**Stacked bakery unit: convection oven, deck oven and proofer**

**Who and why**
- Small bakeries and café kitchens that proof, bake pastry and bake bread on one patch of floor.
- 300 units a year.

**Capacity**
- Standard 600 x 400 trays, each with up to 3 kg of dough.
- Convection oven: at least 4 trays. Proofer: at least as many as the convection oven.
- Products up to 50 mm high on the trays.
- Deck oven: one tray's area on a baking stone, at least 140 mm clear height.

**Performance**
- Both ovens bake at up to 250 °C; the convection oven also gives steam.
- Proofer: 35 °C at 80% humidity.

**Place and services**
- Bay 1,000 wide and 900 deep (handles included, hoses and cables not), under a hood at 2,250. Vapour must leave at the top.
- At most 250 kg with trays. Staff move it out to clean behind it.
- 400 V three-phase with neutral, at most 12 kW in all.
- Water hoses with G3/4 union nuts; waste runs by gravity to a floor drain.

**Use and safety**
- Every door stays shut by itself, opens with at most 50 N at the handle, and clears the trays.
- 100 openings a day per door, 300 days a year, for 10 years.
- Each handle bears a 200 N pull.
- Staff brush past the oven doors: outer glass at most 80 °C.
- Opening the convection oven cuts its fan, heat and water. No single stuck contact may keep the fan powered.
- Loaded and shut, it stays upright on a 10 degree slope.

**Care**
- Tray supports come out without tools.
- Controls can be reached from the front without taking the unit apart.

# The design

**What the tray and the bay decide**

The tray sets the plan. With its 600 side across the front, I need a chamber 718 wide inside: the tray, a runner and rack plate at each side, and 55 for air between rack and wall. Wool, a 42 gap at each side for the deck door's springs, and the casing bring that to 890. Depth adds up to 72 for the door, 462 for the chamber, 32 of wool and a 90 bay for the switchgear. With handles and flue it comes to 815. Turning the tray short side forward would make the unit narrower but 200 deeper, 1,015 in a 900 bay, so that's out.

The order of the stack comes next. The proofer wants 35 °C, so it goes at the bottom, away from the ovens' rising heat. The deck oven goes in the middle, where its stone lies 842 above the floor. On top of the other two it would lie at about 1,480, too high to load bread. That leaves the convection oven on top, with its highest tray at 1,524. A fifth tray in the oven and two more levels in the proofer would raise it by 66 + 2 x 65 to 1,720. That is above many bakers' eyes, and a warning against liquids up there isn't enough, so each holds four trays. The proofer's duct is then 310 high. A ring heater and the fan would take 220 + 120, so the heater is a loop that lies level below the fan.

I could build one tall cabinet, or three modules. One cabinet saves two floors and two header tops, 4 x 890 x 588 x 1.2 of steel, or about 19 kg. But then all the welding, wiring and testing happens on one piece of over 200 kg. I choose modules that share one pattern: shell, front frame, rear wall, header and back cover. Two screw heads on each lower header locate the module above, and two more screws tie it down from the open rear bay.

**Keeping the heat in**

The ovens' chambers are 304, 1.2 thick, TIG-welded, because steam and cleaning water reach every seam. The outer casing and the door bodies are 430, which is also magnetic; the proofer's door catch relies on that. Rock wool fills 49 above and below each oven chamber, 39 at the sides (35 beside the deck door's springs) and 32 behind. Over the convection chamber's 1.3 m² of wall, 1.3 x 0.06 / 0.039 x 230 K is about 460 W lost, out of 5.4 kW. The hot chamber grows, so its back rests on two posts in slots and every opening behind it has 2 to spare all round.

Each oven door has 5 mm glass outside, 4 mm heat-reflecting glass inside and 49 of air between, with slots above and below so that room air rises behind the outer pane. That pane unscrews with its frame for cleaning.

**Air and steam**

A radial wheel of 250 behind a slotted baffle throws air across a heater of three rings, 1.8 kW each. Its blades are straight, so it can run either way round. The motor sits outside the wool. Its 4.2 kg would shake a bare 1.2 wall, so a 136 x 60 x 2 channel spans the wall behind it. I estimate the motor's lowest mode near 85 Hz, against 47 Hz running speed.

For steam, water enters the wheel, which flings it on to the heaters. Boiling 0.1 l/min takes 0.1 / 60 x 2.6 MJ/kg = 4.3 kW, so the valve is regulated to that. Both ovens vent through dampers into one flue at the back left, which ends 30 above the casing and drains at its foot. The cooling fans draw in 630 away from it.

**Three doors**

The deck door drops down and becomes a shelf for a tray. A side-hung one would sweep 888 into the aisle and give no shelf. The door weighs about 14 kg. With its weight at mid-height, 174 above the pivot, it needs 24 Nm, which is 70 N at the bar, over the limit. So two extension springs pull on it through slotted arms. With the door level they give 2 x 174 N x 62 mm = 22 Nm. The slot's end is the stop at 90 degrees. At 300,000 openings the hooks decide the wire: 3 mm works at about 1,040 MPa, close under a handbook limit of about 1,050 for a million pulls over this range.

The other two doors hang at the left and open 110 degrees. A sprung bolt over a ramped strike holds the oven's door; a magnet at mid-height holds the proofer's.

The deck's bar is 22 x 1.5 aluminium tube. A 200 N pull at mid-span gives 200 x 822 / 4 = 41 Nm, or 89 MPa, against a yield of about 170 for 6063-T6. The oven's grip is a 3 mm steel angle, 230 long. The same pull at its free edge gives 200 x 50 = 10 Nm, or 29 MPa, against 210 for 304.

**Standing and rolling**

Four low castors carry the stack, with locks on the front pair. The centre of mass is a little under 1 m up, so each 10 mm that the front wheels move back loses about half a degree of slope. I therefore set the front castors ahead of the casing, on flat bars of 60 x 8 that reach out under the drip ledge. With 27 kg of dough the stack comes to 287 kg. If two castors carry all of it, 1,410 N at 47 from the casing's edge gives 104 MPa in the bar.

The front castors' pedals are cut from 85 to 50. Swung forward at full length they would stand 31 past the ledge, where a foot can catch them; now they end about 3 behind its edge. A push-on lever, which comes in the box, works each lock and lifts off once it is set.

**Making and buying**

At 300 a year, sheet is laser-cut, folded on a brake and welded. That asks for one inside radius, holes clear of the bends and seams a torch can reach. Pins, posts and the latch's bolt and barrel are turned. I buy glass, stone, wool, seals, heaters, motor, fans, valves, switchgear and castors.

**Order of assembly**

1. Weld posts, vent pipes, floor and ceiling to the chamber wall, then the front frame. Wrap the ovens in wool, weld the drain pipes under the floors, and put the ovens' wool slabs behind.
2. Weld the rear wall into the shell, slide the chamber in from the front and weld the frame to the shell.
3. Fit heaters, probes, motor, fan, baffle, racks and stone.
4. Hang the doors; fit switchgear, header and control panel.
5. Put castors on the proofer and stack upward, tying each module down and closing its back cover before the next goes on. Fit the flue last.

**Check against the brief**

- Trays: met, 4 in the oven and 4 in the proofer, with 62 clear above the tighter trays' floors for products of 50.
- Deck height: met, 165 under the heater's bar and 148 under the probe tips at the very back, against 140. Stone: met, 684 x 420 for a tray's 600 x 400.
- 250 °C, steam, and the proofer's climate: to be tested.
- Bay: met, 910 wide, 815 deep and 1,890 high, where 1,000, 900 and 2,250 are free. Vapour leaves at the top.
- Mass: missed, 260 kg against 250. One cabinet would save 19, but I keep the modules for the shop's sake. Instead the casing's 5.2 m² of sides, floors and tops must thin from 1.2 to 0.8, with rivet nuts for its press nuts: 5.2 x 0.4 x 7.7 = 16 kg. That leaves 244, to be weighed. Whether so thin a casing stays stiff enough, and how the walls then seat in it, has to be worked out.
- Moving it out: to be tested. It has castors, and on an uneven floor two of them may carry 144 kg each, just under their rating of 150.
- Power: met, 10.6 kW of the 12 allowed, of which heaters take 10.1.
- Water and waste: met, two G3/4 male inlets, and drains that leave 91 or more above the floor. Their run to the back is level, so a little water stays in them; the pipes must be given a fall before release.
- Door force: the deck's should be about 16 N and the oven's 30 to 40 N, to be tested. Two magnets of 45 N, less the seal's push, would make about 80 N at the proofer's handle, so it has one, which leaves about 80 - 45 = 35 N; whether the door still seals is to be tested.
- Staying shut: to be tested. Clearing the trays: met. At 110 degrees the side-hung doors stand about 80 outside the trays, and at 90 the deck's lies 69 below the top of its stone.
- Door life: to be tested; the spring hooks have little margin.
- Handles: both bars (the proofer's is the same tube, 326 long) and the grip hold 200 N by calculation; the sheet round hinges, handle posts and grip is to be tested.
- Outer glass at 80 °C: to be tested.
- Door interlock: met in the circuit. One door-switch pole drops the main contactor, and the other tells the board to drop the fan's own contactor and shut the water valve. The wheel still coasts after the power is cut; that has to be timed, and the fan needs a brake if a hand can get to the wheel before it rests.
- Slope: about 14 degrees estimated with the wheels trailing the worst way; to be tested.
- Tray racks: met, they lift off their posts.
- Controls: met. Each panel draws off forward after one screw at each end. The screws sit 40 behind the front, in a side gap of about 50 that a short hex key can enter.

Other weak spots remain. The convection oven's limiter is set to 280 °C, because its silicone seals are rated for 300 and the deck's setting of 340 would let a runaway cost them. Its probe sits close to the heater, so whether it lets a full bake at 250 °C run is to be tested. The proofer's heater passes 9 behind the front of its duct, so whether the dough there stays at 35 °C is to be tested. The flat rear wall above the motor channel may have a mode near 43 Hz, close to the fan's speed, so it needs a rib, still to be sized and drawn.

The thinner casing isn't in the model that follows, and it holds up the release, as the brief's 250 kg depends on it.

design.py (build123d, millimetres) builds the pieces and their assembly, and ends with product, the parts list, where each made piece names the folder of its shop programs. Its other words: bodies: what moves as one, the first standing still; joins: how the copies of a body hold; joints: a tree, each at 0 in the pose drawn; stops: copies that meet at the end of a range; loops: pins that close a linkage; followers: pushed along until they touch; springs: their two ends; cables: drawn only; order: each copy with the way it comes from, and how far; show: about six seconds of the product at work; along: threaded on before the wire is fixed; carries: the load of its use; yearly: how many are made in a year; spec: the ratings, loads, sizes and flows of such a product. Part 1 of 3:

FILE: design.py
"""Bakery stack: a convection oven on a deck oven on a proofer, on four castors."""
from collections import defaultdict, namedtuple
from math import cos, hypot, radians, sin, tan
from types import SimpleNamespace

from build123d import *


# Casing. y = 0 is the face of the headers and door glass; a module's heights count from its underside.
WIDTH, DEPTH = 890, 660
SHEET, HEAVY, PLATE = 1.2, 3, 6  # thicknesses, each bent at an inside radius of one thickness
EAR = 1.5  # flanges of bought units
SEAM = 0.4  # between flanges, and under each header
FRONT = 72  # face of the front frame
BACK = 534  # inside of the chamber's back
WALL = 570  # rear wall, with the switchgear bay behind it
BAY = WALL + SHEET
INNER_W = WIDTH - 2 * SHEET
FLANGE, TOP_FLANGE, WALL_FLANGE, REAR_FLANGE, RIM = 20, 30, 36, 60, 12
LIP_Y = (FRONT + TOP_FLANGE + 4, WALL - 4)  # the sides' edges are turned in between the cross walls
SIDE_SEAM, SIDE_SCREW_Y, SIDE_SCREW_PITCH = 590, (FRONT + 12, WALL + 12), 360  # the deck's sides unscrew
BRACKET_L, BRACKET_H, PANEL_SCREW_Y, PANEL_SCREW_DROP = 45, 60, 40, 45  # they carry the control panels
HEADER_SCREWS = [(x, y + 17) for y in (FRONT, WALL) for x in (-370, 370)]  # they also locate and tie the modules
COVER_SCREW_X, COVER_SCREW_Z = 415, 130
VENT_SLOT, VENT_PITCH, VENT_X, SOFFIT_VENT_X = (60, 6), (75, 14), 300, 60  # cooling air
M4_CLEAR, M5_CLEAR, M6_CLEAR, M4_BLIND, M6_CLINCH = 4.8, 5.5, 6.6, 6.35, 8.7  # holes for screws and clinch nuts
TIE_SLOT = 10  # the rear header screws sit in slots

# Chambers, for 600 x 400 bakery trays
TRAY_L, TRAY_W, TRAY_H = 600, 400, 10
POST_D, POST_L, POST_THREAD, SPIGOT_D = 16, 55, 16, 8
SPIGOT_HOLE = SPIGOT_D + 0.2
NECK_D, NECK_L, HEAD_D, HEAD_H, RACK_LIFT = 7, 2, 12, 1.5, 10
RUNNER_X, RUNNER_L, RUNNER_W, RUNNER_H = TRAY_L / 2 + 1.5, 390, 30, 24
RACK_X, RACK_Y, RACK_POST_Y = RUNNER_X + SHEET, 275, 155
CHAMBER_X = RACK_X + SHEET + POST_L
FLOOR, MOUTH_LIP, WELD_LAND = 77, 10, 3
MOUTH_W, MOUTH_R = 2 * (CHAMBER_X - MOUTH_LIP), 15
DOWELS, GROWTH = [(-320, 120), (320, 120)], 2
WOOL_X, WOOL_T, WOOL_Y = 402, 50, 84
BAFFLE_Y = BACK - POST_L
FAN_Z, INTAKE_RINGS, INTAKE_W, GUARD_RINGS, SLOT_W = 277, (38, 56, 74, 92, 110), 10, (24, 38, 52), 7
WHEEL_Y, WHEEL_R, WHEEL_T, BLADES, BLADE_L, BLADE_H, BLADE_ARM = 527, 125, 2, 10, 30, 30, 19
HUB_D, HUB_L, HUB_SPIGOT, SHAFT_D, SHAFT_FLAT, SET_SCREW_Z = 24, 22, 18, 10, 4.5, 14
TAB_L, TAB_PLAY = 12, (0.2, 0.6)  # the blades' tabs in the ring; play along the radius, and across the bend
BALANCE = "in two planes to ISO 21940-11 G6.3 at 2800 rpm, 11 g mm in each"  # the welded fan
MOTOR_D, MOTOR_L, MOTOR_EAR = 125, 72, 3
BEAM_W, BEAM_H, BEAM_T = 136, 60, 2  # the channel that carries the motor
MOTOR_Y = BAY + BEAM_T
MOTOR_SCREWS = [(x, z) for x in (-50, 50) for z in (-50, 50)]
HEATER_D, HEATER_LEG_X, HEATER_STAND, TAIL = 8, 15, 19, BAY + 12 - BACK
OVEN_RINGS = (140, 157, 174)
BAR, BAR_Y, HEARTH_Y, HEARTH_Z = 12, 150, (175, 440), 129  # deck cross bars
STONE_W, STONE_D, STONE_T, STONE_STOP_Y, DECK_CLEAR = 684, 420, 15, 90, 165
WELL_W, WELL_D, WELL_H, BLOWER_Z = 400, 170, 50, 390  # proofer
WEIR_W, WEIR_H, PLUG_D, PLUG_X, PLUG_Z = 40, 8, 14, 170, 10  # the well's overflow and plug
DRAIN_X, DRAIN_Y, DRAIN_Z, DRAIN_D, DRAIN_R = 250, 490, 21, 16, 32
OUTLET_Y = DEPTH + 25  # drains and dampers end here
VENT_D, VENT_WALL, VENT_L = 38, 1.5, 56
FLUE_X, FLUE_W, FLUE_D, FLUE_EAR, FLUE_SUMP, FLUE_PROUD, FLUE_DRAIN_L, STUB_IN = -310, 70, 40, 50, 70, 30, 40, 5
FLUE_Y = DEPTH + SHEET + POST_L
TUBE_D, TUBE_WALL, TUBE_R, TUBE_REACH, TUBE_DROP, TUBE_SPOUT, TUBE_SOCKET, SPRAY_X = 8, 1, 16, 84, 185, 28, 16, 225  # it ends inside the fan wheel, or over the well
G34, VALVE_L, UNION_THREAD, UNION_L = 26.44, DEPTH + 20 - BAY, 10, 30  # water inlet, G3/4 male to ISO 228
LAMP_CUT, LAMP_SCREW, LAMP_BACK = 35.5, 27, 60

# Doors
DOOR_W, WINDOW_W, GLASS = 888, 666, 5
INNER_GLASS, GLASS_LAP, GLASS_HOLE, GLASS_SLEEVE = 4, 12, 14, 11
LINER_W, LINER_STAND, LINER_STANDOFF_D, LINER_THREAD = 750, 12, 7.1, 8  # clamp of the ovens' inner panes
PANE_BACK, BLOCK_D, BLOCK_L = 2.5, 13, 10  # the back of the seal round their edge bears on setting blocks
BUFFER_D, BUFFER_HOLE = 20, 8
PAN_Y = GLASS + SHEET
DOOR_BACK = PAN_Y + POST_L + SHEET
PANE_Y = DOOR_BACK - (SHEET + LINER_STAND) / 2  # an oven's inner pane lies midway between pan and liner
DISC_D, DISC_H, DISC_SINK, WASHER_T = 28, 6, 13.4, 1
GRIP_W, GRIP_L, GRIP_Y, GRIP_LAP, GRIP_Z = 50, 230, -30, 24, 257
HANDLE_D, HANDLE_POST_D, HANDLE_POST_L, HANDLE_STAND = 22, 30, 56, 39
HANDLE_WALL, HANDLE_STOP, HANDLE_SINK, HANDLE_PLAY, HANDLE_SOCKET = 1.5, 6, 7, 0.8, 22.4
TRIM_H, CLIP_W, CLIP_H = 9, 50, 17
PIVOT_X, PIVOT_Y, SWING, STOP_R, HINGE_LIFT = -420, 31, 110, 20, 12  # side-hung doors
PIN_D, PIN_L, PIN_HEAD_D, PIN_HEAD_H, BUSH_D, BUSH_FLANGE = 12, 13, 15, 2, 14, 1
HINGE_X, HINGE_W, HINGE_D, HINGE_H, HINGE_T, HINGE_SCREW_Z = -387, 112, 66, 28, 4, 19
BACKER_X, BACKER_W, BACKER_L, HINGE_SCREWS = -403, 76, 120, (-28, 28)  # behind the frame
LATCH_Y, LATCH_Z, LATCH_D, LATCH_L, LATCH_BORE, LATCH_END, LATCH_SPIGOT = 45, 214, 18, 26, 12, 3, 13
BOLT_X, BOLT_HEAD, BOLT_NECK, BOLT_STEM, BOLT_END, BOLT_THREAD, BOLT_LIFT, BOLT_FALL = 411, 12, 8, 6, 452, 8, 6, 1
BOLT_R, KNOB_X = LATCH_BORE / 2 - 0.15, DOOR_W / 2 + BOLT_FALL
LATCH_SPRING = dict(wire=1.1, outer=11.4, active_coils=5, free_length=28, fitted_length=18)
BRACE_X, BRACE_H = 427, 60  # props the latch on the door's back
STRIKE_X, STRIKE_W, STRIKE_T, STRIKE_SCREW_Y, STRIKE_THREAD, STRIKE_SLOT = 399, 16, 8, 108, 12, 9
STRIKE_NOTCH, STRIKE_RAMP, HOLD_ANGLE, RAMP_ANGLE = 6, 7, 35, 25
SWITCH_X, SWITCH_Z, SWITCH_D, SWITCH_SCREW, SWITCH_TRAVEL, SWITCH_SPARE = 420, 400, 16, 17, 5, 3
MAGNETS, MAGNET_D, MAGNET_H, MAGNET_FLOOR = [(415, 279)], 32, 7, 2
DROP_X, DROP_Z, DROP, DROP_PLAY = 420, 44, 90, 1  # deck door: outer face of the pivot cheek, pivot height, swing
ARM_Y, ARM_Z, GUIDE_Y, ARM_L, ARM_W = 100, 86, 200, 240, 20  # hinge arm: door pin and fixed guide pin
ARM_X, ARM_SLOT, ARM_SLOT_TOP, LUG_R = DROP_X + 0.5 - PLATE / 2, (DROP_X - 13, DROP_X + 16), 136, 14
ARM_OUT = hypot(GUIDE_Y - PIVOT_Y + ARM_Z - DROP_Z, ARM_Z - DROP_Z - ARM_Y + PIVOT_Y)  # pin to pin, door down
ANCHORS, ANCHOR_L = [(-ARM_X, ARM_Z), (ARM_X, ARM_Z)], 40  # of the door springs
DOOR_SPRING = dict(wire=3, outer=31.5, active_coils=34.5, free_length=157, fitted_length=213)  # wire to EN 10270-1 DH
RECESS_D, RECESS_H = 4, 80  # in the deck's wool, beside each spring
SHOULDER_D, SHOULDER_BORE, SHOULDER_THREAD, ARM_SHOULDER, PIVOT_SHOULDER = 8, 8.3, 11, 8, 25  # shoulder screws

# Base
CASTOR_H, CASTOR_D, CASTOR_W, CASTOR_TRAIL, CASTOR_STEM, STEM_L = 62, 50, 22, 25, 12, 10
CASTOR_X, CASTOR_Y, CASTOR_TURN = 375, (50, 620), 50  # the front pair are set forward, for the pedals' lever and against tipping
PEDAL = 50  # swung forward, it stays behind the ledge's edge; a push-on lever works it
BASE_W, BASE_T, BASE_Y = 60, 8, (CASTOR_Y[0] - 25, CASTOR_Y[1] + 25)
LEDGE_W, LEDGE_Y, LEDGE_Z, LEDGE_H = 900, -4, 4, 18

# Control panels and switchgear
FASCIA, BOARD, BOARD_Y, STANDOFF_D = 1, 1.6, 8, 4.2
KEY_PROUD, KEY_PLAY = 1.5, 0.4
KEY_WALL, KEY_WEB, KEY_GAP, SWITCH_H = 2, 0.8, 0.4, 7
SOCKETS, SOCKET_DROP = dict(supply=-0.42, switch=0.1, probes=0.2, heaters=0.32, relays=0.42), 24  # on the board's back
SOCKET_PITCH = 2  # JST PH, with pin 1 at the right
RAIL_X, RAIL_L, RAIL_DROP, RAIL_H = -64, 636, 100, 7.5  # EN 60715 top-hat rail 35 x 7.5
FAN_RAIL, FAN_RAIL_L = (100, 420), 126  # a short one for the fan's reversing contactor
GEAR_STEP, GEAR_NOSE, GEAR_TERMINAL_Z, GEAR_POLE, SINK_GAP = 40, 18, 33, 18, 15
RELAY_W, RELAY_L, RELAY_H, SINK_L, SINK_H = 45, 58, 28, 80, 32  # solid state relay on its heat sink
GROMMET_X, GROMMET_DROP, GROMMET_D = -200, 38, 25
GLAND, EARTH, COOLER_X, BLOWER, BLOWER_T, BLOWER_PITCH = (-414, 50), (-360, 170), 320, 120, 38, 105
COVER_EARTH, LOCK_T, LUG_T = (-372, 200), {4: 0.5, 5: 0.6, 6: 0.7}, 0.8  # lock washers by thread, earth lugs
LANE = DEPTH - 12  # the wires run in this plane

# Units that pass through the back walls
Unit = namedtuple("Unit", "inside width height screw_x screw_z lift", defaults=(0, 0))  # mounted in the chamber?, opening, two opposite screws, lift on the way in
UNITS = {"Ring heater": Unit(True, 44, 46, 35, 10), "Air heater": Unit(True, 44, 12, 35, 8), "Deck heater": Unit(True, 44, 12, 35, 8, 10),
         "Water heater": Unit(True, 44, 12, 35, 8, 55), "Float switch": Unit(True, 13, 13, 20, 0, 55), "Lead bush": Unit(True, 13, 13, 20),
         "Shaft seal": Unit(True, 24, 24, 22), "Probe": Unit(True, 8.5, 8.5, 16), "Limiter probe": Unit(True, 8.5, 8.5, 16),
         "Climate probe": Unit(True, 10.5, 10.5, 16), "Tube gland": Unit(True, 13, 13, 8, 16),
         "Water valve": Unit(False, 8.3, 8.3, 24), "Damper": Unit(False, 38.3, 38.3, 32)}
# Switchgear on the rail: poles
GEAR = {"Terminal block": 5, "Breaker": 3, "Fuse": 1, "Limiter": 3, "Contactor": 4, "Supply": 2, "Relay module": 7, "Heater relay": 2, "Fan contactor": 5}

PROOFER = SimpleNamespace(
    name="Proofer", z=CASTOR_H + BASE_T, height=628, header=116, door=(52, 505), window=(158, 390), ceiling=480, mouth=470, lamp=275, squeeze=2.5,
    fixings=[(390, 106), (390, 446)], trays=[157 + 65 * n for n in range(4)], baffle=(560, 150, 460),
    panel=(-282, 568, 280, 75), keys=[(-31 + 32 * n, -14, 14, 14) for n in range(5)], key_r=6, displays=[(-83, 16)], digit=(19, 20), relays=5, buffers=[],
    units=[("Air heater", 0, 240), ("Water heater", -40, 94), ("Float switch", 100, 108), ("Water valve", 170, 340),
           ("Tube gland", 170, 340), ("Climate probe", 180, 410), ("Limiter probe", -170, 320), ("Lead bush", -110, BLOWER_Z)],
    gear=["Terminal block", "Fuse", "Limiter", "Supply", "Relay module"])
DECK = SimpleNamespace(
    name="Deck", z=PROOFER.z + PROOFER.height, height=520, header=98, door=(20, 416), window=(128, 312), ceiling=360, mouth=350, lamp=240, squeeze=3.5, pane_squeeze=0.6,
    fixings=[(-418, 385), (418, 385)], trays=[],
    panel=(-255, 472, 357, 75), key_r=2, displays=[(x, z) for x in (-108, -52) for z in (-16, 16)], digit=(10, 10), relays=4, buffers=[(-390, 330), (390, 330)],
    keys=[(x, z, 25, 20) for x in (-155, -5, 60, 91, 122, 153) for z in (-16, 16)] + [(27, z, 18, 22) for z in (-14, 14)],
    units=[("Deck heater", 0, FLOOR + BAR + HEATER_D / 2), ("Deck heater", 0, HEARTH_Z + STONE_T + DECK_CLEAR + BAR + HEATER_D / 2),
           ("Probe", -176, 107), ("Probe", -176, 294), ("Limiter probe", 176, 294), ("Damper", FLUE_X, 280)],
    gear=["Contactor", "Fuse", "Breaker", "Limiter", "Terminal block", "Supply", "Relay module"] + 2 * ["Heater relay"])  # no wire drops from those over the hot damper
OVEN = SimpleNamespace(
    name="Oven", z=DECK.z + DECK.height, height=642, header=150, door=(32, 485), window=(107, 433), ceiling=487, mouth=460, lamp=270, squeeze=2.5, pane_squeeze=1,
    fixings=[(x, z) for x in (-412, 412) for z in (64, 453)], trays=[108 + 66 * n for n in range(4)], baffle=(590, 107, 472),
    panel=(-260, 576, 334, 104), key_r=2, displays=[(-69.5, z) for z in (-30, 0, 30)], digit=(10, 10), relays=7, buffers=[(420, 130), (420, 300)],
    keys=[(x, z, 22, 22) for x in [-139] + [28.5 * n for n in range(6)] for z in (-30, 0, 30)] + [(x, z, 22, 22) for x in (-110, -29) for z in (-30, 0)],
    units=[("Ring heater", 0, FAN_Z - OVEN_RINGS[1]), ("Shaft seal", 0, FAN_Z), ("Water valve", SPRAY_X, FAN_Z),
           ("Tube gland", SPRAY_X, FAN_Z), ("Probe", -215, 380), ("Limiter probe", -215, 180), ("Damper", FLUE_X, 410)],
    gear=DECK.gear + ["Heater relay"])
WHOLE = SimpleNamespace(name="Stack", z=0)
SIDE_Z = (SHEET + SEAM, DECK.height - DECK.header - SEAM)

CUT = Mode.SUBTRACT
ON, UNDER = (Align.CENTER, Align.CENTER, Align.MIN), (Align.CENTER, Align.CENTER, Align.MAX)
UP, DOWN, FORE, AFT, RIGHT, LEFT = (0, 0, 1), (0, 0, -1), (0, -1, 0), (0, 1, 0), (1, 0, 0), (-1, 0, 0)
TURNS = {UP: (0, 0, 0), DOWN: (0, 180, 0), FORE: (90, 0, 0), AFT: (-90, 0, 0), RIGHT: (0, 90, 0), LEFT: (0, -90, 0)}
SIDES = (LEFT, RIGHT)


def facing(way, x=0, y=0, z=0, spin=0):
    """A place whose z axis points the given way."""
    return Location((x, y, z), TURNS[way]) * Rot(0, 0, spin)


def upright(y):
    """A sketch plane parallel to the front: x across, y up."""
    return Plane.XZ.offset(-y)


def block(x, y, z, mode=Mode.ADD):
    """A box between three pairs of limits."""
    with Locations((sum(x) / 2, sum(y) / 2, sum(z) / 2)):
        Box(abs(x[1] - x[0]), abs(y[1] - y[0]), abs(z[1] - z[0]), mode=mode)


def circles(d, points, mode=Mode.ADD):
    with Locations(*points):
        Circle(d / 2, mode=mode)


def opening(width, low, high, radius, x=0, mode=Mode.ADD):
    with Locations((x, (low + high) / 2)):
        RectangleRounded(width, high - low, radius, mode=mode)


def turned(*profile):
    """A round piece from its (radius, height) corners."""
    with BuildPart() as part:
        with BuildSketch(Plane.XZ):
            Polygon(*profile, align=None)
        revolve(axis=Axis.Z)
    return part.part


def ring(outer, inner, length):
    return turned((inner / 2, 0), (outer / 2, 0), (outer / 2, length), (inner / 2, length))


def flange(bend, leg, reach, lip, t):
    """A flange that rises from the x axis, with the limits of its bend and of its leg, and a lip turned in at its top."""
    r = 2 * t
    with BuildPart() as part:
        for z, side in [(r, Align.MAX), (reach - r, Align.MIN)][:2 if lip else 1]:
            with BuildSketch(Plane.YZ.offset(bend[0])), Locations((r, z)):
                Circle(r)
                Circle(t, mode=CUT)
                Rectangle(r, r, align=(Align.MAX, side), mode=Mode.INTERSECT)
            extrude(amount=bend[1] - bend[0], dir=RIGHT)
        block(leg, (0, t), (r, reach - r if lip else reach))
        if lip:
            block(bend, (r, lip), (reach - t, reach))
    return part.part


def pan(width, height, t=SHEET, lip=0, shut=True, **reach):
    """A sheet on z = 0, its edges s, e, n, w bent up to these outside heights; s and n shut the corners and carry the lip."""
    r, bent = 2 * t, [edge in reach for edge in "senw"]
    with BuildPart() as part:
        block((r * bent[3] - width / 2, width / 2 - r * bent[1]), (r * bent[0] - height / 2, height / 2 - r * bent[2]), (0, t))
        for n, edge in enumerate("senw"):
            if bent[n]:
                half, out, short = (height / 2, width / 2, t + SEAM) if n % 2 else (width / 2, height / 2, 0)
                bend, leg = [(gap * bent[n - 1] - half, half - gap * bent[(n + 1) % 4]) for gap in (r, short if shut else r)]
                add(Rot(0, 0, 90 * n) * Pos(0, -out) * flange(bend, leg, reach[edge], 0 if n % 2 else lip, t))
    return part.part


def side_lip(side, z, way):
    """Turns a side's edge in at height z; way is 1 at a lower edge and -1 at an upper one."""
    block((side * INNER_W / 2, side * WIDTH / 2), (LIP_Y[0] - SHEET, LIP_Y[1] + SHEET), (z, z + way * 3 * SHEET), CUT)
    add(facing((0, 0, way), side * (WIDTH - RIM) / 2, middle(LIP_Y), z) * pan(RIM, LIP_Y[1] - LIP_Y[0], **{"e" if side == way else "w": 3 * SHEET}))


def middle(limits):
    return sum(limits) / 2


def spread(pitch, count):
    return [pitch * (n - (count - 1) / 2) for n in range(count)]


def where(m, unit):
    return [(x, z) for name, x, z in m.units if name == unit]


def guard(x, z, rings, width=SLOT_W):
    """Rings of short slots that let air through, but no finger."""
    for r in rings:
        with Locations((x, z)), PolarLocations(r, r // 5):
            SlotOverall(24, width, rotation=90)


def standoffs(m):
    _, _, w, h = m.panel
    return [(x, z) for x in spread((w - 16) / 3, 4) for z in spread(h - 8, 2)]


def hinge_levels(m):
    """The faces of the two hinge brackets that look at the door, and the way from the door to each."""
    return (m.door[0] - BUSH_FLANGE, -1), (m.door[1] + BUSH_FLANGE + 0.5, 1)


def hinge_screws(m):
    return [(BACKER_X + x, z + way * HINGE_SCREW_Z) for z, way in hinge_levels(m) for x in HINGE_SCREWS]


def cover_screws(m):
    return [(x, z) for x in (-COVER_SCREW_X, COVER_SCREW_X) for z in (COVER_SCREW_Z, m.height - m.header - 30)]


def side_screws(*ys):
    return [(y, middle(SIDE_Z) + z) for y in ys for z in spread(SIDE_SCREW_PITCH, 2)]


def liner_screws(m):
    """Five below the pane, five above it, and one at each side."""
    out = GLASS_LAP + PANE_BACK + BLOCK_D / 2
    rows = [(x, z + way * out) for z, way in zip(m.window, (-1, 1)) for x in spread(WINDOW_W / 4, 5)]
    return rows + [(side * (WINDOW_W / 2 + out), middle(m.window)) for side in (-1, 1)]


def setting_blocks(m):
    """On the standoffs at the quarter points of the pane's long edges, and at its sides."""
    return [liner_screws(m)[n] for n in (1, 3, 6, 8, 10, 11)]


def liner_ends(m):
    return FLOOR - 10, m.mouth + 3


def pane_outline(m, grow, mode=Mode.ADD):
    opening(WINDOW_W + 2 * (GLASS_LAP + grow), m.window[0] - GLASS_LAP - grow, m.window[1] + GLASS_LAP + grow, grow, mode=mode)


def flue_post(m):
    return FLUE_X + FLUE_EAR, m.height - RAIL_DROP


def flue_inlets():
    return [(x, m.z + z) for m in (DECK, OVEN) for x, z in where(m, "Damper")]


def flue_ends():
    return flue_inlets()[0][1] - FLUE_SUMP, OVEN.z + OVEN.height + FLUE_PROUD


def rail_screws(m):
    short = [(FAN_RAIL[0] + x, FAN_RAIL[1]) for x in spread(FAN_RAIL_L - 16, 2)]
    return [(RAIL_X + x, m.height - RAIL_DROP) for x in spread(RAIL_L / 2 - 8, 3)] + short * (m is OVEN)


def blower_screws(x, z):
    return [(x + dx, z + dz) for dx in spread(BLOWER_PITCH, 2) for dz in spread(BLOWER_PITCH, 2)]


def unit_screws(m, inside):
    return [(x + side * UNITS[name].screw_x, z + side * UNITS[name].screw_z) for name, x, z in m.units if UNITS[name].inside == inside for side in (-1, 1)]


def motor_screws():
    return [(x, FAN_Z + z) for x, z in MOTOR_SCREWS]


def wall_screws(m):
    return unit_screws(m, False) + rail_screws(m) + motor_screws() * (m is OVEN)

def frame_screws(m):
    return MAGNETS * (m is PROOFER) + [(SWITCH_X, SWITCH_Z + z) for z in (-SWITCH_SCREW, SWITCH_SCREW)] * (m is OVEN)


def rack_posts(m):
    return [(y, z + 46) for y in (-RACK_POST_Y, RACK_POST_Y) for z in (m.trays[0], m.trays[-2])]


def baffle_posts(m):
    w, low, high = m.baffle
    return [(x, z) for x in (40 - w / 2, w / 2 - 40) for z in (low + 50, high - 50)]


def unit_openings(m, room=0):
    for name, x, z in m.units:
        w, h = UNITS[name].width + 2 * room, UNITS[name].height + 2 * room
        with Locations((x, z)):
            Circle(w / 2) if w == h else RectangleRounded(w, h, 5)

def key_holes(m, mode=Mode.ADD):
    for x, z, w, h in m.keys:
        with Locations((x, z)):
            RectangleRounded(w + 2 * KEY_PLAY, h + 2 * KEY_PLAY, m.key_r + KEY_PLAY, mode=mode)


def display_holes(m, across, up, mode=Mode.ADD):
    with Locations(*m.displays):
        RectangleRounded(4 * m.digit[0] + across, m.digit[1] + up, 0.5, mode=mode)


# ---------------------------------------------------------------- casings

def make_shell(m):
    """Floor and sides, with rear flanges for the cover; the deck's sides begin behind its side panels."""
    top, start, end = m.height - m.header - SEAM, SIDE_SEAM if m is DECK else FRONT, DEPTH - 2 * SHEET
    foot = 2 * SHEET + 2
    with BuildPart() as shell:
        add(Pos(0, (start + end) / 2) * pan(WIDTH, end - start, e=top, w=top))
        if m is DECK:
            block((3 * SHEET - WIDTH / 2, WIDTH / 2 - 3 * SHEET), (FRONT, start), (0, SHEET))
        for side, edge in ((-1, "w"), (1, "e")):
            add(facing(FORE, side * (WIDTH - REAR_FLANGE) / 2, DEPTH, (foot + top) / 2) * pan(REAR_FLANGE, top - foot, **{edge: FLANGE}))
            if m is not DECK:
                side_lip(side, top, -1)
        with BuildSketch(upright(DEPTH)):
            circles(M4_BLIND, cover_screws(m))
            circles(25.2, [GLAND])  # M25 cable gland
        extrude(amount=SHEET, mode=CUT)
        with BuildSketch():
            if m is PROOFER:
                circles(CASTOR_STEM + 2, [(x, CASTOR_Y[1]) for x in (-CASTOR_X, CASTOR_X)])
            else:
                circles(12, HEADER_SCREWS[:2])  # over the screw heads of the module below
                with Locations(*HEADER_SCREWS[2:]):
                    SlotOverall(TIE_SLOT, M6_CLEAR, rotation=90)
        extrude(amount=SHEET, mode=CUT)
        if m is OVEN:
            with BuildSketch(Plane.YZ.offset(WIDTH / 2)), Locations((STRIKE_SCREW_Y, LATCH_Z)):
                SlotOverall(STRIKE_SLOT, M5_CLEAR)  # to set the strike
            extrude(amount=-SHEET, mode=CUT)
    return shell.part


def make_deck_side():
    """It unscrews for the door's arm and spring; turned over, it fits the left."""
    with BuildPart() as side:
        block((INNER_W / 2, WIDTH / 2), (FRONT, SIDE_SEAM - SEAM), SIDE_Z)
        for z, way in zip(SIDE_Z, (1, -1)):
            side_lip(1, z, way)
        with BuildSketch(Plane.YZ.offset(WIDTH / 2)):
            circles(M4_CLEAR, side_screws(*SIDE_SCREW_Y))
        extrude(amount=-SHEET, mode=CUT)
    return side.part


def bulkhead(m, y, flange):
    """A cross wall whose top flange carries the header; the harness and the cooling air pass under that flange."""
    height = m.height - 2 * SHEET
    with BuildPart() as wall:
        add(facing(AFT, 0, y, m.height / 2) * pan(INNER_W, height, shut=False, s=TOP_FLANGE, e=flange, w=flange))
        for side in (-1, 1):  # clear of the shell's bends
            block((side * (INNER_W / 2 - 3 * SHEET), side * WIDTH), (y, y + flange), (0, 3 * SHEET), CUT)
        with Locations(*[(x, at, m.height) for x, at in HEADER_SCREWS if y < at < y + TOP_FLANGE]):
            Hole(M6_CLINCH / 2, 3 * SHEET)
        with BuildSketch(upright(y)):
            circles(GROMMET_D, [(GROMMET_X, m.height - GROMMET_DROP)])
            with Locations((VENT_X, m.height - 50)), GridLocations(*VENT_PITCH, 3, 4):
                SlotOverall(*VENT_SLOT)
        extrude(amount=-SHEET, mode=CUT)
        if m is DECK:
            with BuildSketch(Plane.YZ):
                circles(M4_BLIND, side_screws(SIDE_SCREW_Y[y == WALL]))
            extrude(amount=WIDTH, both=True, mode=CUT)
    return wall.part


def make_front_frame(m):
    with BuildPart() as frame:
        add(bulkhead(m, FRONT, FLANGE))
        with BuildSketch(upright(FRONT)):
            opening(MOUTH_W, FLOOR + MOUTH_LIP, m.mouth, MOUTH_R)
            if m is DECK:
                for side in (-1, 1):  # for the pivot cheeks, door lugs and hinge arms
                    opening(ARM_SLOT[1] - ARM_SLOT[0], DROP_Z - 14, ARM_SLOT_TOP, 2, side * middle(ARM_SLOT))
            else:
                circles(M6_CLEAR, hinge_screws(m))
                circles(M4_BLIND, frame_screws(m))
            if m is OVEN:
                opening(STRIKE_W + 0.6, LATCH_Z - STRIKE_T / 2 - 0.4, LATCH_Z + STRIKE_T / 2 + 0.4, 0.2, STRIKE_X + STRIKE_W / 2)
                circles(SWITCH_D + 0.4, [(SWITCH_X, SWITCH_Z)])
            if m.buffers:
                circles(BUFFER_HOLE, m.buffers)
        extrude(amount=-SHEET, mode=CUT)
    return frame.part


def make_rear_wall(m):
    with BuildPart() as wall:
        add(bulkhead(m, WALL, WALL_FLANGE))
        with BuildSketch(upright(WALL)):
            unit_openings(m, GROWTH)
            circles(M4_BLIND, wall_screws(m))
            with Locations(*DOWELS):
                SlotOverall(POST_D + 3 * GROWTH, POST_D + 0.6)
            circles(5, [EARTH])
            if m is DECK:
                circles(M6_CLINCH, ANCHORS)
            else:
                circles(DRAIN_D + 2 * GROWTH, [(DRAIN_X, DRAIN_Z)])
        extrude(amount=-SHEET, mode=CUT)
    return wall.part


def make_motor_beam():
    """A channel across the oven's rear wall, from side to side; on it the motor's lowest mode is near 85 Hz, well over its 47 Hz."""
    with BuildPart() as beam:
        add(facing(AFT, 0, BAY, FAN_Z) * pan(INNER_W - 4 * SHEET, BEAM_W, BEAM_T, s=BEAM_H, n=BEAM_H))
        with BuildSketch(upright(BAY)):
            circles(2 * SHAFT_D, [(0, FAN_Z)])
            circles(M4_CLEAR, motor_screws())
            opening(2 * UNITS["Water valve"].screw_x + 24, FAN_Z - 19, FAN_Z + 19, 5, SPRAY_X)  # round the valve
        extrude(amount=-BEAM_T, mode=CUT)
    return beam.part


def make_header(m):
    """Top and sides in one; the next module stands on it."""
    with BuildPart() as header:
        add(facing(DOWN, 0, (FRONT + DEPTH) / 2, m.height) * pan(WIDTH, DEPTH - FRONT, e=m.header, w=m.header))
        for side in (-1, 1):
            side_lip(side, m.height - m.header, 1)
        with BuildSketch(Plane.XY.offset(m.height)):
            circles(M6_CLEAR, HEADER_SCREWS[:2])
            with Locations(*HEADER_SCREWS[2:]):
                SlotOverall(TIE_SLOT, M6_CLEAR, rotation=90)
        extrude(amount=-SHEET, mode=CUT)
    return header.part


def make_control_panel(m):
    """The header's front: a box that carries the controls, and draws off forward when the screw at each end is out."""
    soffit = m.height - m.header
    with BuildPart() as panel:
        add(facing(AFT, 0, 0, soffit + m.header / 2) * pan(WIDTH, m.header, **dict.fromkeys("senw", FRONT - SEAM)))
        with BuildSketch(Plane.XZ), Locations(m.panel[:2]):
            key_holes(m)
            display_holes(m, 5, 7)
            circles(STANDOFF_D, standoffs(m))
        extrude(amount=-SHEET, mode=CUT)
        with BuildSketch(Plane.XY.offset(soffit)):
            if m is not PROOFER:
                with Locations((SOFFIT_VENT_X, FRONT / 2)), GridLocations(*VENT_PITCH, 3, 3):
                    SlotOverall(*VENT_SLOT)  # the cooling air blows out here, well aside of the board
            if m is not DECK:  # round the upper hinge and its bush
                opening(HINGE_W + 8, FRONT - 3 * HINGE_T, FRONT + 5, 2, HINGE_X)
                opening(BUSH_D + 4, PIVOT_Y - BUSH_D, FRONT, 4, PIVOT_X)
        extrude(amount=SHEET, mode=CUT)
        with BuildSketch(Plane.YZ):
            circles(M4_CLEAR, [(PANEL_SCREW_Y, m.height - PANEL_SCREW_DROP)])
        extrude(amount=WIDTH, both=True, mode=CUT)
    return panel.part


def make_panel_bracket():
    """About its nut; the foot is spot-welded on the front frame."""
    with BuildPart() as bracket:
        add(Pos(0, FRONT - PANEL_SCREW_Y - BRACKET_L / 2) * pan(BRACKET_H, BRACKET_L, n=FLANGE))
        Hole(M4_BLIND / 2)
    return bracket.part


def make_back_cover(m):
    height, between = m.height - 4, WIDTH - 2 * REAR_FLANGE - 4
    with BuildPart() as cover:
        add(facing(FORE, 0, DEPTH + SHEET, m.height / 2) * pan(between, height, s=RIM, n=RIM))
        block((-DOOR_W / 2, DOOR_W / 2), (DEPTH, DEPTH + SHEET), (2 + 3 * SHEET, height + 2 - 3 * SHEET))
        with BuildSketch(upright(DEPTH)):
            circles(M4_CLEAR, cover_screws(m))
            circles(5, [COVER_EARTH])
            opening(2 * (REAR_FLANGE - 4), -GLAND[1], GLAND[1] + 25, 5, -WIDTH / 2)  # round the cable gland
            circles(VENT_D + 8, [(x, z) for name, x, z in m.units if name in ("Damper", "Water valve")])
            with Locations((RAIL_X, m.height / 2 - 40)), GridLocations(*VENT_PITCH, 5, 4):
                SlotOverall(*VENT_SLOT)
            guard(COOLER_X, m.height - RAIL_DROP, GUARD_RINGS)
            if m is not PROOFER:
                circles(M4_CLEAR, blower_screws(COOLER_X, m.height - RAIL_DROP))
                circles(SPIGOT_HOLE, [flue_post(m)])
            if m is not DECK:
                circles(DRAIN_D + 3 * GROWTH, [(DRAIN_X, DRAIN_Z)])
        extrude(amount=-SHEET, mode=CUT)
    return cover.part


def make_base_rail():
    """A flat bar under each side, tapped M12; it carries the front castor out under the ledge."""
    with BuildPart() as rail:
        block((-BASE_W / 2, BASE_W / 2), BASE_Y, (-BASE_T, 0))
        with Locations(*[(0, y) for y in CASTOR_Y]):
            Hole(CASTOR_STEM / 2)
    return rail.part


def make_drip_ledge():
    return pan(LEDGE_W, FRONT - LEDGE_Y, **dict.fromkeys("senw", LEDGE_H))


def make_flue():
    """It leads both ovens' vapour above the stack, at the far side from the cooling fans; condensate leaves at its foot."""
    low, high = flue_ends()
    with BuildPart() as flue:
        add(facing(FORE, FLUE_X, FLUE_Y + SHEET + FLUE_D, (low + high) / 2) * pan(FLUE_W, high - low, **dict.fromkeys("sew", FLUE_D)))
        with Locations((FLUE_X, FLUE_Y + FLUE_D / 2, low)):
            Hole(DRAIN_D / 2 + 0.1, SHEET)
    return flue.part


def make_flue_plate():
    low, high = flue_ends()
    with BuildPart() as plate:
        block((FLUE_X - FLUE_W / 2 - WELD_LAND, FLUE_X + FLUE_EAR + RIM), (FLUE_Y, FLUE_Y + SHEET), (low - WELD_LAND, high))
        with BuildSketch(upright(FLUE_Y)):
            circles(VENT_D + 0.2, flue_inlets())
            for m in (DECK, OVEN):
                with Locations((0, m.z)), Locations(flue_post(m)):
                    SlotOverall(TIE_SLOT, M6_CLEAR, rotation=90)
        extrude(amount=-SHEET, mode=CUT)
    return plate.part


def make_flue_drain():
    return ring(DRAIN_D, DRAIN_D - 2 * TUBE_WALL, FLUE_DRAIN_L)


# ---------------------------------------------------------------- chambers

def make_chamber_wall(m):
    depth = BACK - FRONT
    with BuildPart() as wall:
        add(facing(FORE, 0, BACK + SHEET, (FLOOR + m.ceiling) / 2) * pan(2 * (CHAMBER_X + SHEET), m.ceiling - FLOOR, e=depth, w=depth))
        with BuildSketch(upright(BACK)):
            unit_openings(m)
            circles(M4_BLIND, unit_screws(m, True))
            circles(SPIGOT_HOLE, DOWELS + (baffle_posts(m) if m.trays else []))
        extrude(amount=-SHEET, mode=CUT)
        if m.trays:
            with BuildSketch(Plane.YZ), Locations((RACK_Y, 0)):
                circles(SPIGOT_HOLE, rack_posts(m))
            extrude(amount=WIDTH, both=True, mode=CUT)
        with BuildSketch(Plane.YZ.offset(CHAMBER_X)), Locations((RACK_Y, m.lamp)):
            Circle(LAMP_CUT / 2)
            circles(M4_BLIND, [(-LAMP_SCREW, 0), (LAMP_SCREW, 0)])
        extrude(amount=SHEET, mode=CUT)
    return wall.part


def make_chamber_plate(drain=False):
    """Floor or ceiling of any chamber; it stands out past the wall for a fillet weld."""
    x = CHAMBER_X + SHEET + WELD_LAND
    with BuildPart() as plate:
        block((-x, x), (FRONT + SHEET, BACK + SHEET + WELD_LAND), (0, SHEET))
        if drain:
            with Locations((DRAIN_X, DRAIN_Y)):
                Hole(DRAIN_D / 2 + 0.1)
    return plate.part


def make_post():
    """A stand-off, tapped M6; its spigot locates it in the sheet, and is fused from the far side."""
    r, spigot, drill = POST_D / 2, SPIGOT_D / 2, POST_L - POST_THREAD - 4
    return turned((0, -SHEET), (spigot, -SHEET), (spigot, 0), (r, 0), (r, POST_L - 0.5), (r - 0.5, POST_L), (3, POST_L), (3, POST_L - POST_THREAD),
                  (2.5, POST_L - POST_THREAD), (2.5, drill), (0, drill - 1.5))


def make_rack_post():
    """A post with a neck and head for a rack's keyhole."""
    r, spigot, neck, head, top = POST_D / 2, SPIGOT_D / 2, NECK_D / 2, HEAD_D / 2, POST_L + NECK_L + HEAD_H
    return turned((0, -SHEET), (spigot, -SHEET), (spigot, 0), (r, 0), (r, POST_L), (neck, POST_L), (neck, POST_L + NECK_L), (head, POST_L + NECK_L),
                  (head, top - 0.5), (head - 0.5, top), (0, top))


def make_rack(m):
    """The side plate of a tray rack, open between the runners; it lifts off its posts for cleaning."""
    low, high = m.trays[0] - 6, m.trays[-1] + RUNNER_H + 8
    with BuildPart() as rack:
        add(facing(AFT, 0, 0, (low + high) / 2) * pan(RUNNER_L, high - low, e=RIM, w=RIM))
        with BuildSketch(Plane.XZ):
            for z, above in zip(m.trays, m.trays[1:]):
                opening(2 * RACK_POST_Y - 40, z + RUNNER_H + 4, above - 6, 8)
            for y, z in rack_posts(m):
                SlotCenterPoint((y, z - RACK_LIFT / 2), (y, z - 0.2), NECK_D + 0.4)
                circles(HEAD_D + 1, [(y, z - RACK_LIFT)])
        extrude(amount=-SHEET, mode=CUT)
    return rack.part


def make_runner():
    """A channel for trays to 20 high; its top lip keeps a drawn tray from tipping."""
    return pan(RUNNER_L, RUNNER_W, lip=RIM, n=RUNNER_H)


def make_baffle():
    """Air goes in at the middle, and comes back round the edges and through the rows of slots."""
    w, low, high = OVEN.baffle
    with BuildPart() as baffle:
        add(facing(AFT, 0, -SHEET, (low + high) / 2) * pan(w, high - low, **dict.fromkeys("senw", RIM)))
        with BuildSketch(Plane.XZ):
            guard(0, FAN_Z, INTAKE_RINGS, INTAKE_W)
            with Locations((0, high - 22)), GridLocations(52, 0, 9, 1), GridLocations(13, 0, 2, 1):
                SlotOverall(22, SLOT_W, rotation=90)
            with Locations((0, low + 45)), GridLocations(330, 0, 2, 1), GridLocations(27, 0, 4, 1):
                SlotOverall(18, SLOT_W, rotation=90)
            circles(M6_CLEAR, baffle_posts(OVEN))
        extrude(amount=SHEET, mode=CUT)
    return baffle.part


def make_air_duct():
    """The proofer's fan draws in at the top; the air leaves at the open foot, over the water."""
    w, low, high = PROOFER.baffle
    with BuildPart() as duct:
        add(facing(AFT, 0, -SHEET, (low + high) / 2) * pan(w, high - low, **dict.fromkeys("sew", POST_L)))
        with BuildSketch(Plane.XZ):
            guard(0, BLOWER_Z, GUARD_RINGS)
            circles(M4_CLEAR, blower_screws(0, BLOWER_Z))
            circles(M6_CLEAR, baffle_posts(PROOFER))
        extrude(amount=SHEET, mode=CUT)
    return duct.part


def make_water_well():
    """Three walls, welded watertight to the chamber's floor and back. Its overflow and its plug hole empty toward the floor's drain."""
    with BuildPart() as well:
        add(pan(WELL_W, WELL_H, e=WELL_D, w=WELL_D))
        with BuildSketch():
            opening(WEIR_W, -WELL_H, WEIR_H - WELL_H / 2, 3, PLUG_X)
            circles(PLUG_D, [(PLUG_X, WELL_H / 2 - PLUG_Z)])
        extrude(amount=SHEET, mode=CUT)
    return well.part


def make_fan_wheel():
    """Radial blades, so that it works either way round; a tab on each centres the ring, and the bore is reamed for the hub."""
    root = WHEEL_R - BLADE_L
    with BuildPart() as arm:
        add(Pos(root + BLADE_L / 2, -BLADE_ARM / 2) * pan(BLADE_L, BLADE_ARM, WHEEL_T, n=BLADE_H))
        block((0, root), (-BLADE_ARM, -2 * WHEEL_T), (0, WHEEL_T))
        with Locations((root + BLADE_L / 2, -WHEEL_T / 2, BLADE_H)):
            Box(TAB_L, WHEEL_T, WHEEL_T, align=ON)
    with BuildPart() as wheel:
        Cylinder(root - 6, WHEEL_T, align=ON)
        with PolarLocations(0, BLADES):
            add(arm.part)
        Hole(HUB_SPIGOT / 2)
    return wheel.part


def make_fan_ring():
    """The wheel's shroud: it lies on the blades' front edges, and their tabs are welded in its slots."""
    with BuildPart() as shroud:
        with BuildSketch():
            Circle(WHEEL_R)
            Circle(WHEEL_R - BLADE_L, mode=CUT)
            with PolarLocations(WHEEL_R - BLADE_L / 2, BLADES), Locations((0, -WHEEL_T / 2)):
                Rectangle(TAB_L + TAB_PLAY[0], WHEEL_T + TAB_PLAY[1], mode=CUT)
        extrude(amount=WHEEL_T)
    return shroud.part


def make_fan_hub():
    r, spigot, bore = HUB_D / 2, HUB_SPIGOT / 2 - 0.015, SHAFT_D / 2
    with BuildPart() as hub:
        add(turned((bore, -WHEEL_T), (spigot, -WHEEL_T), (spigot, 0), (r, 0), (r, HUB_L), (bore, HUB_L)))
        with Locations(facing(RIGHT, 0, 0, SET_SCREW_Z)):
            Cylinder(2.5, r, align=ON, mode=CUT)  # M5
    return hub.part


def ear_plate(unit, height):
    """The two-screw flange of a unit in the back walls."""
    x, y = UNITS[unit].screw_x, UNITS[unit].screw_z
    with BuildPart() as plate:
        with BuildSketch():
            RectangleRounded(2 * x + 16, height, 5)
            circles(M4_CLEAR, [(-x, -y), (x, y)], CUT)
        extrude(amount=EAR)
    return plate.part


def make_vent_pipe():
    return ring(VENT_D, VENT_D - 2 * VENT_WALL, VENT_L)

def bent_tube(d, radius, *corners):
    """A tube that starts along z."""
    with BuildPart() as tube:
        with BuildLine():
            FilletPolyline(*corners, radius=radius)
        with BuildSketch(Plane.XY.offset(corners[0][2])):
            Circle(d / 2)
            Circle(d / 2 - TUBE_WALL, mode=CUT)
        sweep()
    return tube.part


def make_water_tube():
    return bent_tube(TUBE_D, TUBE_R, (0, 0, -TUBE_SOCKET), (0, 0, TUBE_REACH), (TUBE_DROP, 0, TUBE_REACH), (TUBE_DROP, 0, TUBE_REACH - TUBE_SPOUT))


def make_drain_pipe():
    """From the chamber's floor out through the back cover, for a 16 hose."""
    return bent_tube(DRAIN_D, DRAIN_R, (0, 0, FLOOR), (0, 0, DRAIN_Z), (0, OUTLET_Y - DRAIN_Y, DRAIN_Z))

def make_cross_bar():
    with BuildPart() as bar:
        Box(2 * CHAMBER_X, BAR, BAR, align=ON)
    return bar.part


# ---------------------------------------------------------------- doors

def make_door_pan(m):
    """The door's body: its back faces the chamber, and its lips carry the face. Room air rises through an oven's door, behind the outer pane."""
    low, high = m.door
    with BuildPart() as door:
        add(facing(FORE, 0, DOOR_BACK, middle(m.door)) * pan(DOOR_W, high - low, lip=FLANGE, **dict.fromkeys("senw", POST_L + SHEET)))
        with BuildSketch(upright(DOOR_BACK)):
            opening(WINDOW_W, *m.window, 4)
            circles(SPIGOT_HOLE, m.fixings)
            if m is not PROOFER:
                circles(LINER_STANDOFF_D, liner_screws(m))
            if m is OVEN:
                opening(STRIKE_W + 6, LATCH_Z - STRIKE_T - HINGE_LIFT, LATCH_Z + STRIKE_T, 2, STRIKE_X + STRIKE_W / 2)
        extrude(amount=SHEET, mode=CUT)
        if m is not PROOFER:
            with BuildSketch(), Locations((0, PIVOT_Y)), GridLocations(*VENT_PITCH, 10, 2):
                SlotOverall(*VENT_SLOT)
            extrude(amount=high, mode=CUT)
        if m is DECK:
            lug = DROP_X + DROP_PLAY
            for side in (-1, 1):  # a slot round the corner for the cheek, a notch for the lug's tail, and the pivot hole
                block((side * (DROP_X - PLATE - 2), side * lug), (PIVOT_Y - 14, DOOR_BACK), (low, ARM_Z + 40), CUT)
                block((side * lug, side * (lug + PLATE + 0.2)), (DOOR_BACK - SHEET, DOOR_BACK), (DROP_Z + 5.5, ARM_Z + LUG_R + 0.5), CUT)
                with Locations(facing(RIGHT, side * DOOR_W / 2, PIVOT_Y, DROP_Z)):
                    Hole(SHOULDER_D / 2 + 0.75, SHEET)
        else:
            with Locations(*[(PIVOT_X, PIVOT_Y + y, z) for y in (0, STOP_R) for z in m.door]):
                Hole(PIN_D / 2 + 0.3, SHEET)
        if m is OVEN:
            with Locations(facing(RIGHT, DOOR_W / 2, LATCH_Y, LATCH_Z)):
                Hole(LATCH_SPIGOT / 2 + 0.1, SHEET)
    return door.part


def make_door_liner(m):
    """A heat shield, flanged all round, that clamps the inner pane in its seal."""
    (low, high), y = liner_ends(m), DOOR_BACK - LINER_STAND
    with BuildPart() as liner:
        add(facing(FORE, 0, y, (low + high) / 2) * pan(LINER_W, high - low, **dict.fromkeys("senw", RIM)))
        with BuildSketch(upright(y)):
            opening(WINDOW_W, *m.window, 4)
            circles(M4_CLEAR, liner_screws(m))
        extrude(amount=SHEET, mode=CUT)
    return liner.part


def make_door_face(m):
    """The black frame that the outer pane is bonded to; on the ovens the two come off together, for cleaning."""
    with BuildPart() as face:
        with BuildSketch(upright(PAN_Y)):
            opening(DOOR_W, *m.door, 2)
            opening(WINDOW_W, *m.window, 4, mode=CUT)
            circles(M6_CLEAR + 1.4, m.fixings, CUT)
        extrude(amount=SHEET)
    return face.part


def make_hinge(lower):
    """A bracket that lies on z = 0 and rises along the frame; the end of its slot stops the door."""
    hand = 1 if lower else -1
    pivot, past = (hand * (HINGE_X - PIVOT_X), PIVOT_Y), 0.57  # degrees that the slot's play adds at each end
    with BuildPart() as hinge:
        add(Pos(0, FRONT - HINGE_D / 2) * pan(HINGE_W, HINGE_D, HINGE_T, n=HINGE_H))
        fillet(hinge.edges().filter_by(Axis.Z).group_by(Axis.Y)[0], 8)
        with Locations(*[facing(AFT, hand * (HINGE_X - BACKER_X - x), FRONT, HINGE_SCREW_Z) for x in HINGE_SCREWS]):
            Hole(M5_CLEAR / 2, HINGE_T)
        with BuildSketch():
            circles(BUSH_D, [pivot])
            SlotArc(CenterArc(pivot, STOP_R, 90 - hand * past, hand * SWING, mode=Mode.PRIVATE), PIN_D + 0.4)
        extrude(amount=HINGE_T, mode=CUT)
    return hinge.part


def make_hinge_backer():
    """Tapped M5; it spans the frame from the chamber's wall to the casing's side."""
    with BuildPart() as backer:
        with BuildSketch(upright(FRONT + SHEET + PLATE)):
            opening(BACKER_W, -9, BACKER_L - 9, 4)
            circles(5, [(x, 0) for x in HINGE_SCREWS], CUT)
        extrude(amount=PLATE)
    return backer.part


def make_pin_plate():
    """Carries the pivot pin and the stop pin in a corner of the door."""
    with BuildPart() as plate:
        with BuildSketch():
            opening(60, PAN_Y + 2.5 * SHEET, DOOR_BACK - 2 * SHEET, 3, 32 - DOOR_W / 2)
            circles(PIN_D, [(PIVOT_X, PIVOT_Y + y) for y in (0, STOP_R)], CUT)
        extrude(amount=PLATE)
    return plate.part


def make_hinge_pin():
    r, head = PIN_D / 2 - 0.02, PIN_HEAD_D / 2
    return turned((0, -PIN_HEAD_H), (head, -PIN_HEAD_H), (head, 0), (r, 0), (r, PIN_L - 0.5), (r - 0.5, PIN_L), (0, PIN_L))


def make_glass_disc():
    r, sink = DISC_D / 2, DISC_SINK / 2  # countersunk for ISO 10642 M6
    return turned((M6_CLEAR / 2, 0), (r, 0), (r, DISC_H - 1), (r - 1, DISC_H), (sink, DISC_H), (M6_CLEAR / 2, DISC_H - sink + M6_CLEAR / 2))


def make_grip():
    """The convection door's handle: an angle on the door's edge."""
    with BuildPart() as grip:
        add(pan(GRIP_W, GRIP_L, HEAVY, e=GRIP_LAP - GRIP_Y))
        fillet(grip.edges().filter_by(Axis.Z).group_by(Axis.X)[0], 5)
    return grip.part


def make_handle_post():
    r = HANDLE_POST_D / 2
    with BuildPart() as post:
        Cylinder(r, HANDLE_POST_L, align=ON)
        fillet(post.edges().sort_by(Axis.Z)[-1], 5)
        with Locations((0, 0, HANDLE_POST_L)):
            CounterBoreHole(M6_CLEAR / 2, 5.5, HANDLE_SINK)
        with Locations(facing(RIGHT, HANDLE_STOP, 0, HANDLE_STAND)):
            Cylinder(HANDLE_SOCKET / 2, r, align=ON, mode=CUT)
    return post.part


def handle_length(m):
    (x0, z0), (x1, z1) = m.fixings
    return hypot(x1 - x0, z1 - z0) - 2 * (HANDLE_STOP + HANDLE_PLAY)


def make_handle_bar(m):
    return ring(HANDLE_D, HANDLE_D - 2 * HANDLE_WALL, handle_length(m))


def make_glass_trim():
    """The angle that the deck door's pane stands in, with a clip at each end."""
    with BuildPart() as trim:
        add(Pos(0, (RIM + 4) / 2 - SHEET, -SHEET) * pan(DOOR_W, RIM + 4, s=CLIP_H))
        block((CLIP_W - DOOR_W / 2, DOOR_W / 2 - CLIP_W), (-SHEET, 0), (TRIM_H, CLIP_H), CUT)
    return trim.part


def side_plate(outline, holes, radius=2):
    """A plate that stands along the side of the casing."""
    with BuildPart() as plate:
        with BuildSketch(Plane.YZ) as sketch:
            Polygon(*outline, align=None)
            fillet(sketch.vertices(), radius)
            for d, y, z in holes:
                circles(d, [(y, z)], CUT)
        extrude(amount=PLATE / 2, both=True)
    return plate.part


def make_door_lug():
    """Its tail reaches behind the pivot, so that the springs' leverage grows with the door's own."""
    y, z, tail = DOOR_BACK - SHEET, DECK.door[0] + SHEET, ARM_Y + LUG_R
    return side_plate([(PIVOT_Y - 15, z), (y, z), (y, DROP_Z + 6), (y + 10, DROP_Z + 6), (tail, ARM_Z - LUG_R), (tail, ARM_Z + LUG_R), (y, ARM_Z + LUG_R),
                       (y, ARM_Z + 45), (y - 25, ARM_Z + 45), (PIVOT_Y - 15, DROP_Z + 14)], [(SHOULDER_BORE, PIVOT_Y, DROP_Z), (SHOULDER_BORE, ARM_Y, ARM_Z)], 0.5)


def make_pivot_cheek():
    y, z = (PIVOT_Y - 12, FRONT + 58), (DROP_Z - 12, DROP_Z + 12)
    return side_plate([(y[0], z[0]), (y[1], z[0]), (y[1], z[1]), (y[0], z[1])], [(6, PIVOT_Y, DROP_Z)], 11)


def make_hinge_rail():
    """Its tail runs to the rear wall, and holds it down when the open door is leant on."""
    y, tail = FRONT + 4, 25
    return side_plate([(y, SHEET), (WALL, SHEET), (WALL, tail), (GUIDE_Y + 100, tail), (GUIDE_Y + 13, ARM_Z - 20), (GUIDE_Y + 13, ARM_Z + 13), (GUIDE_Y - 13, ARM_Z + 13),
                       (FRONT + 58, DROP_Z + 16), (y, DROP_Z + 16)], [(6, GUIDE_Y, ARM_Z)])


def make_hinge_arm():
    """Its slot runs on the guide screw, and the slot's end holds the door level; the spring hooks into its tail."""
    start = GUIDE_Y - ARM_Y - 1.5
    with BuildPart() as arm:
        with BuildSketch(Plane.YZ):
            SlotCenterPoint((ARM_OUT / 2, 0), (ARM_OUT, 0), ARM_W)
            SlotCenterPoint((ARM_L / 2, 0), (ARM_L, 0), ARM_W - 2)
            SlotCenterPoint(((start + ARM_OUT - 0.15) / 2, 0), (start, 0), SHOULDER_BORE, mode=CUT)
            circles(6, [(0, 0), (ARM_L, 0)], CUT)  # M6 at the door, plain for the hook
        extrude(amount=PLATE / 2, both=True)
    return arm.part


def make_spring(spring):
    return ring(spring["outer"], spring["outer"] - 2 * spring["wire"], spring["fitted_length"])


def make_strike():
    """It stands on the frame, under the header. Its ramp lifts the bolt, whose nose then presses on the flank behind the crest
    and draws the door on to its buffers; a pull on the grip lifts the bolt again."""
    hold, crest, side, foot = radians(HOLD_ANGLE), STRIKE_X + STRIKE_W, INNER_W / 2, (STRIKE_SCREW_Y - 12, STRIKE_SCREW_Y + 12)
    touch = BOLT_X + BOLT_R * (1 - cos(hold)), LATCH_Y - BOLT_R * sin(hold)
    flank = [(x, touch[1] + (touch[0] - x) / tan(hold)) for x in (crest, crest - STRIKE_NOTCH)]
    ramp = flank[0][1] - 3
    nose = ramp - STRIKE_RAMP / tan(radians(RAMP_ANGLE))
    with BuildPart() as strike:
        with BuildSketch() as outline:
            Polygon((STRIKE_X, nose), (crest - STRIKE_RAMP, nose), (crest, ramp), *flank, (crest - STRIKE_NOTCH, FRONT - 16), (crest, FRONT - 6), (crest, foot[0]),
                    (side, foot[0]), (side, foot[1]), (WOOL_X + 1, foot[1]), (WOOL_X + 1, WOOL_Y - 1), (STRIKE_X, WOOL_Y - 5), align=None)
            fillet(outline.vertices(), 3)
        extrude(amount=STRIKE_T / 2, both=True)
        with Locations(facing(LEFT, side, STRIKE_SCREW_Y)):
            add(turned((0, 0), (2.5, 0), (2.5, STRIKE_THREAD), (2.1, STRIKE_THREAD), (2.1, STRIKE_THREAD + 1.8), (0, STRIKE_THREAD + 3)), mode=CUT)  # M5
    return strike.part


def make_latch_body():
    """Its shoulder bears on the inside of the door's edge, and so sets how deep the bolt catches."""
    r, bore, spigot, hole = LATCH_D / 2, LATCH_BORE / 2, LATCH_SPIGOT / 2, BOLT_STEM / 2 + 0.2
    floor, shoulder = LATCH_L - LATCH_END, LATCH_L - SHEET
    return turned((bore, 0), (r, 0), (r, shoulder), (spigot, shoulder), (spigot, LATCH_L), (hole, LATCH_L), (hole, floor), (bore, floor))


def make_latch_brace():
    y, z = (DOOR_BACK - SHEET, LATCH_Y - LATCH_D), (BRACE_H / 2, LATCH_D)
    return side_plate([(y[0], -z[0]), (y[1], -z[1]), (y[1], z[1]), (y[0], z[0])], [(LATCH_D + 0.3, LATCH_Y, 0)])
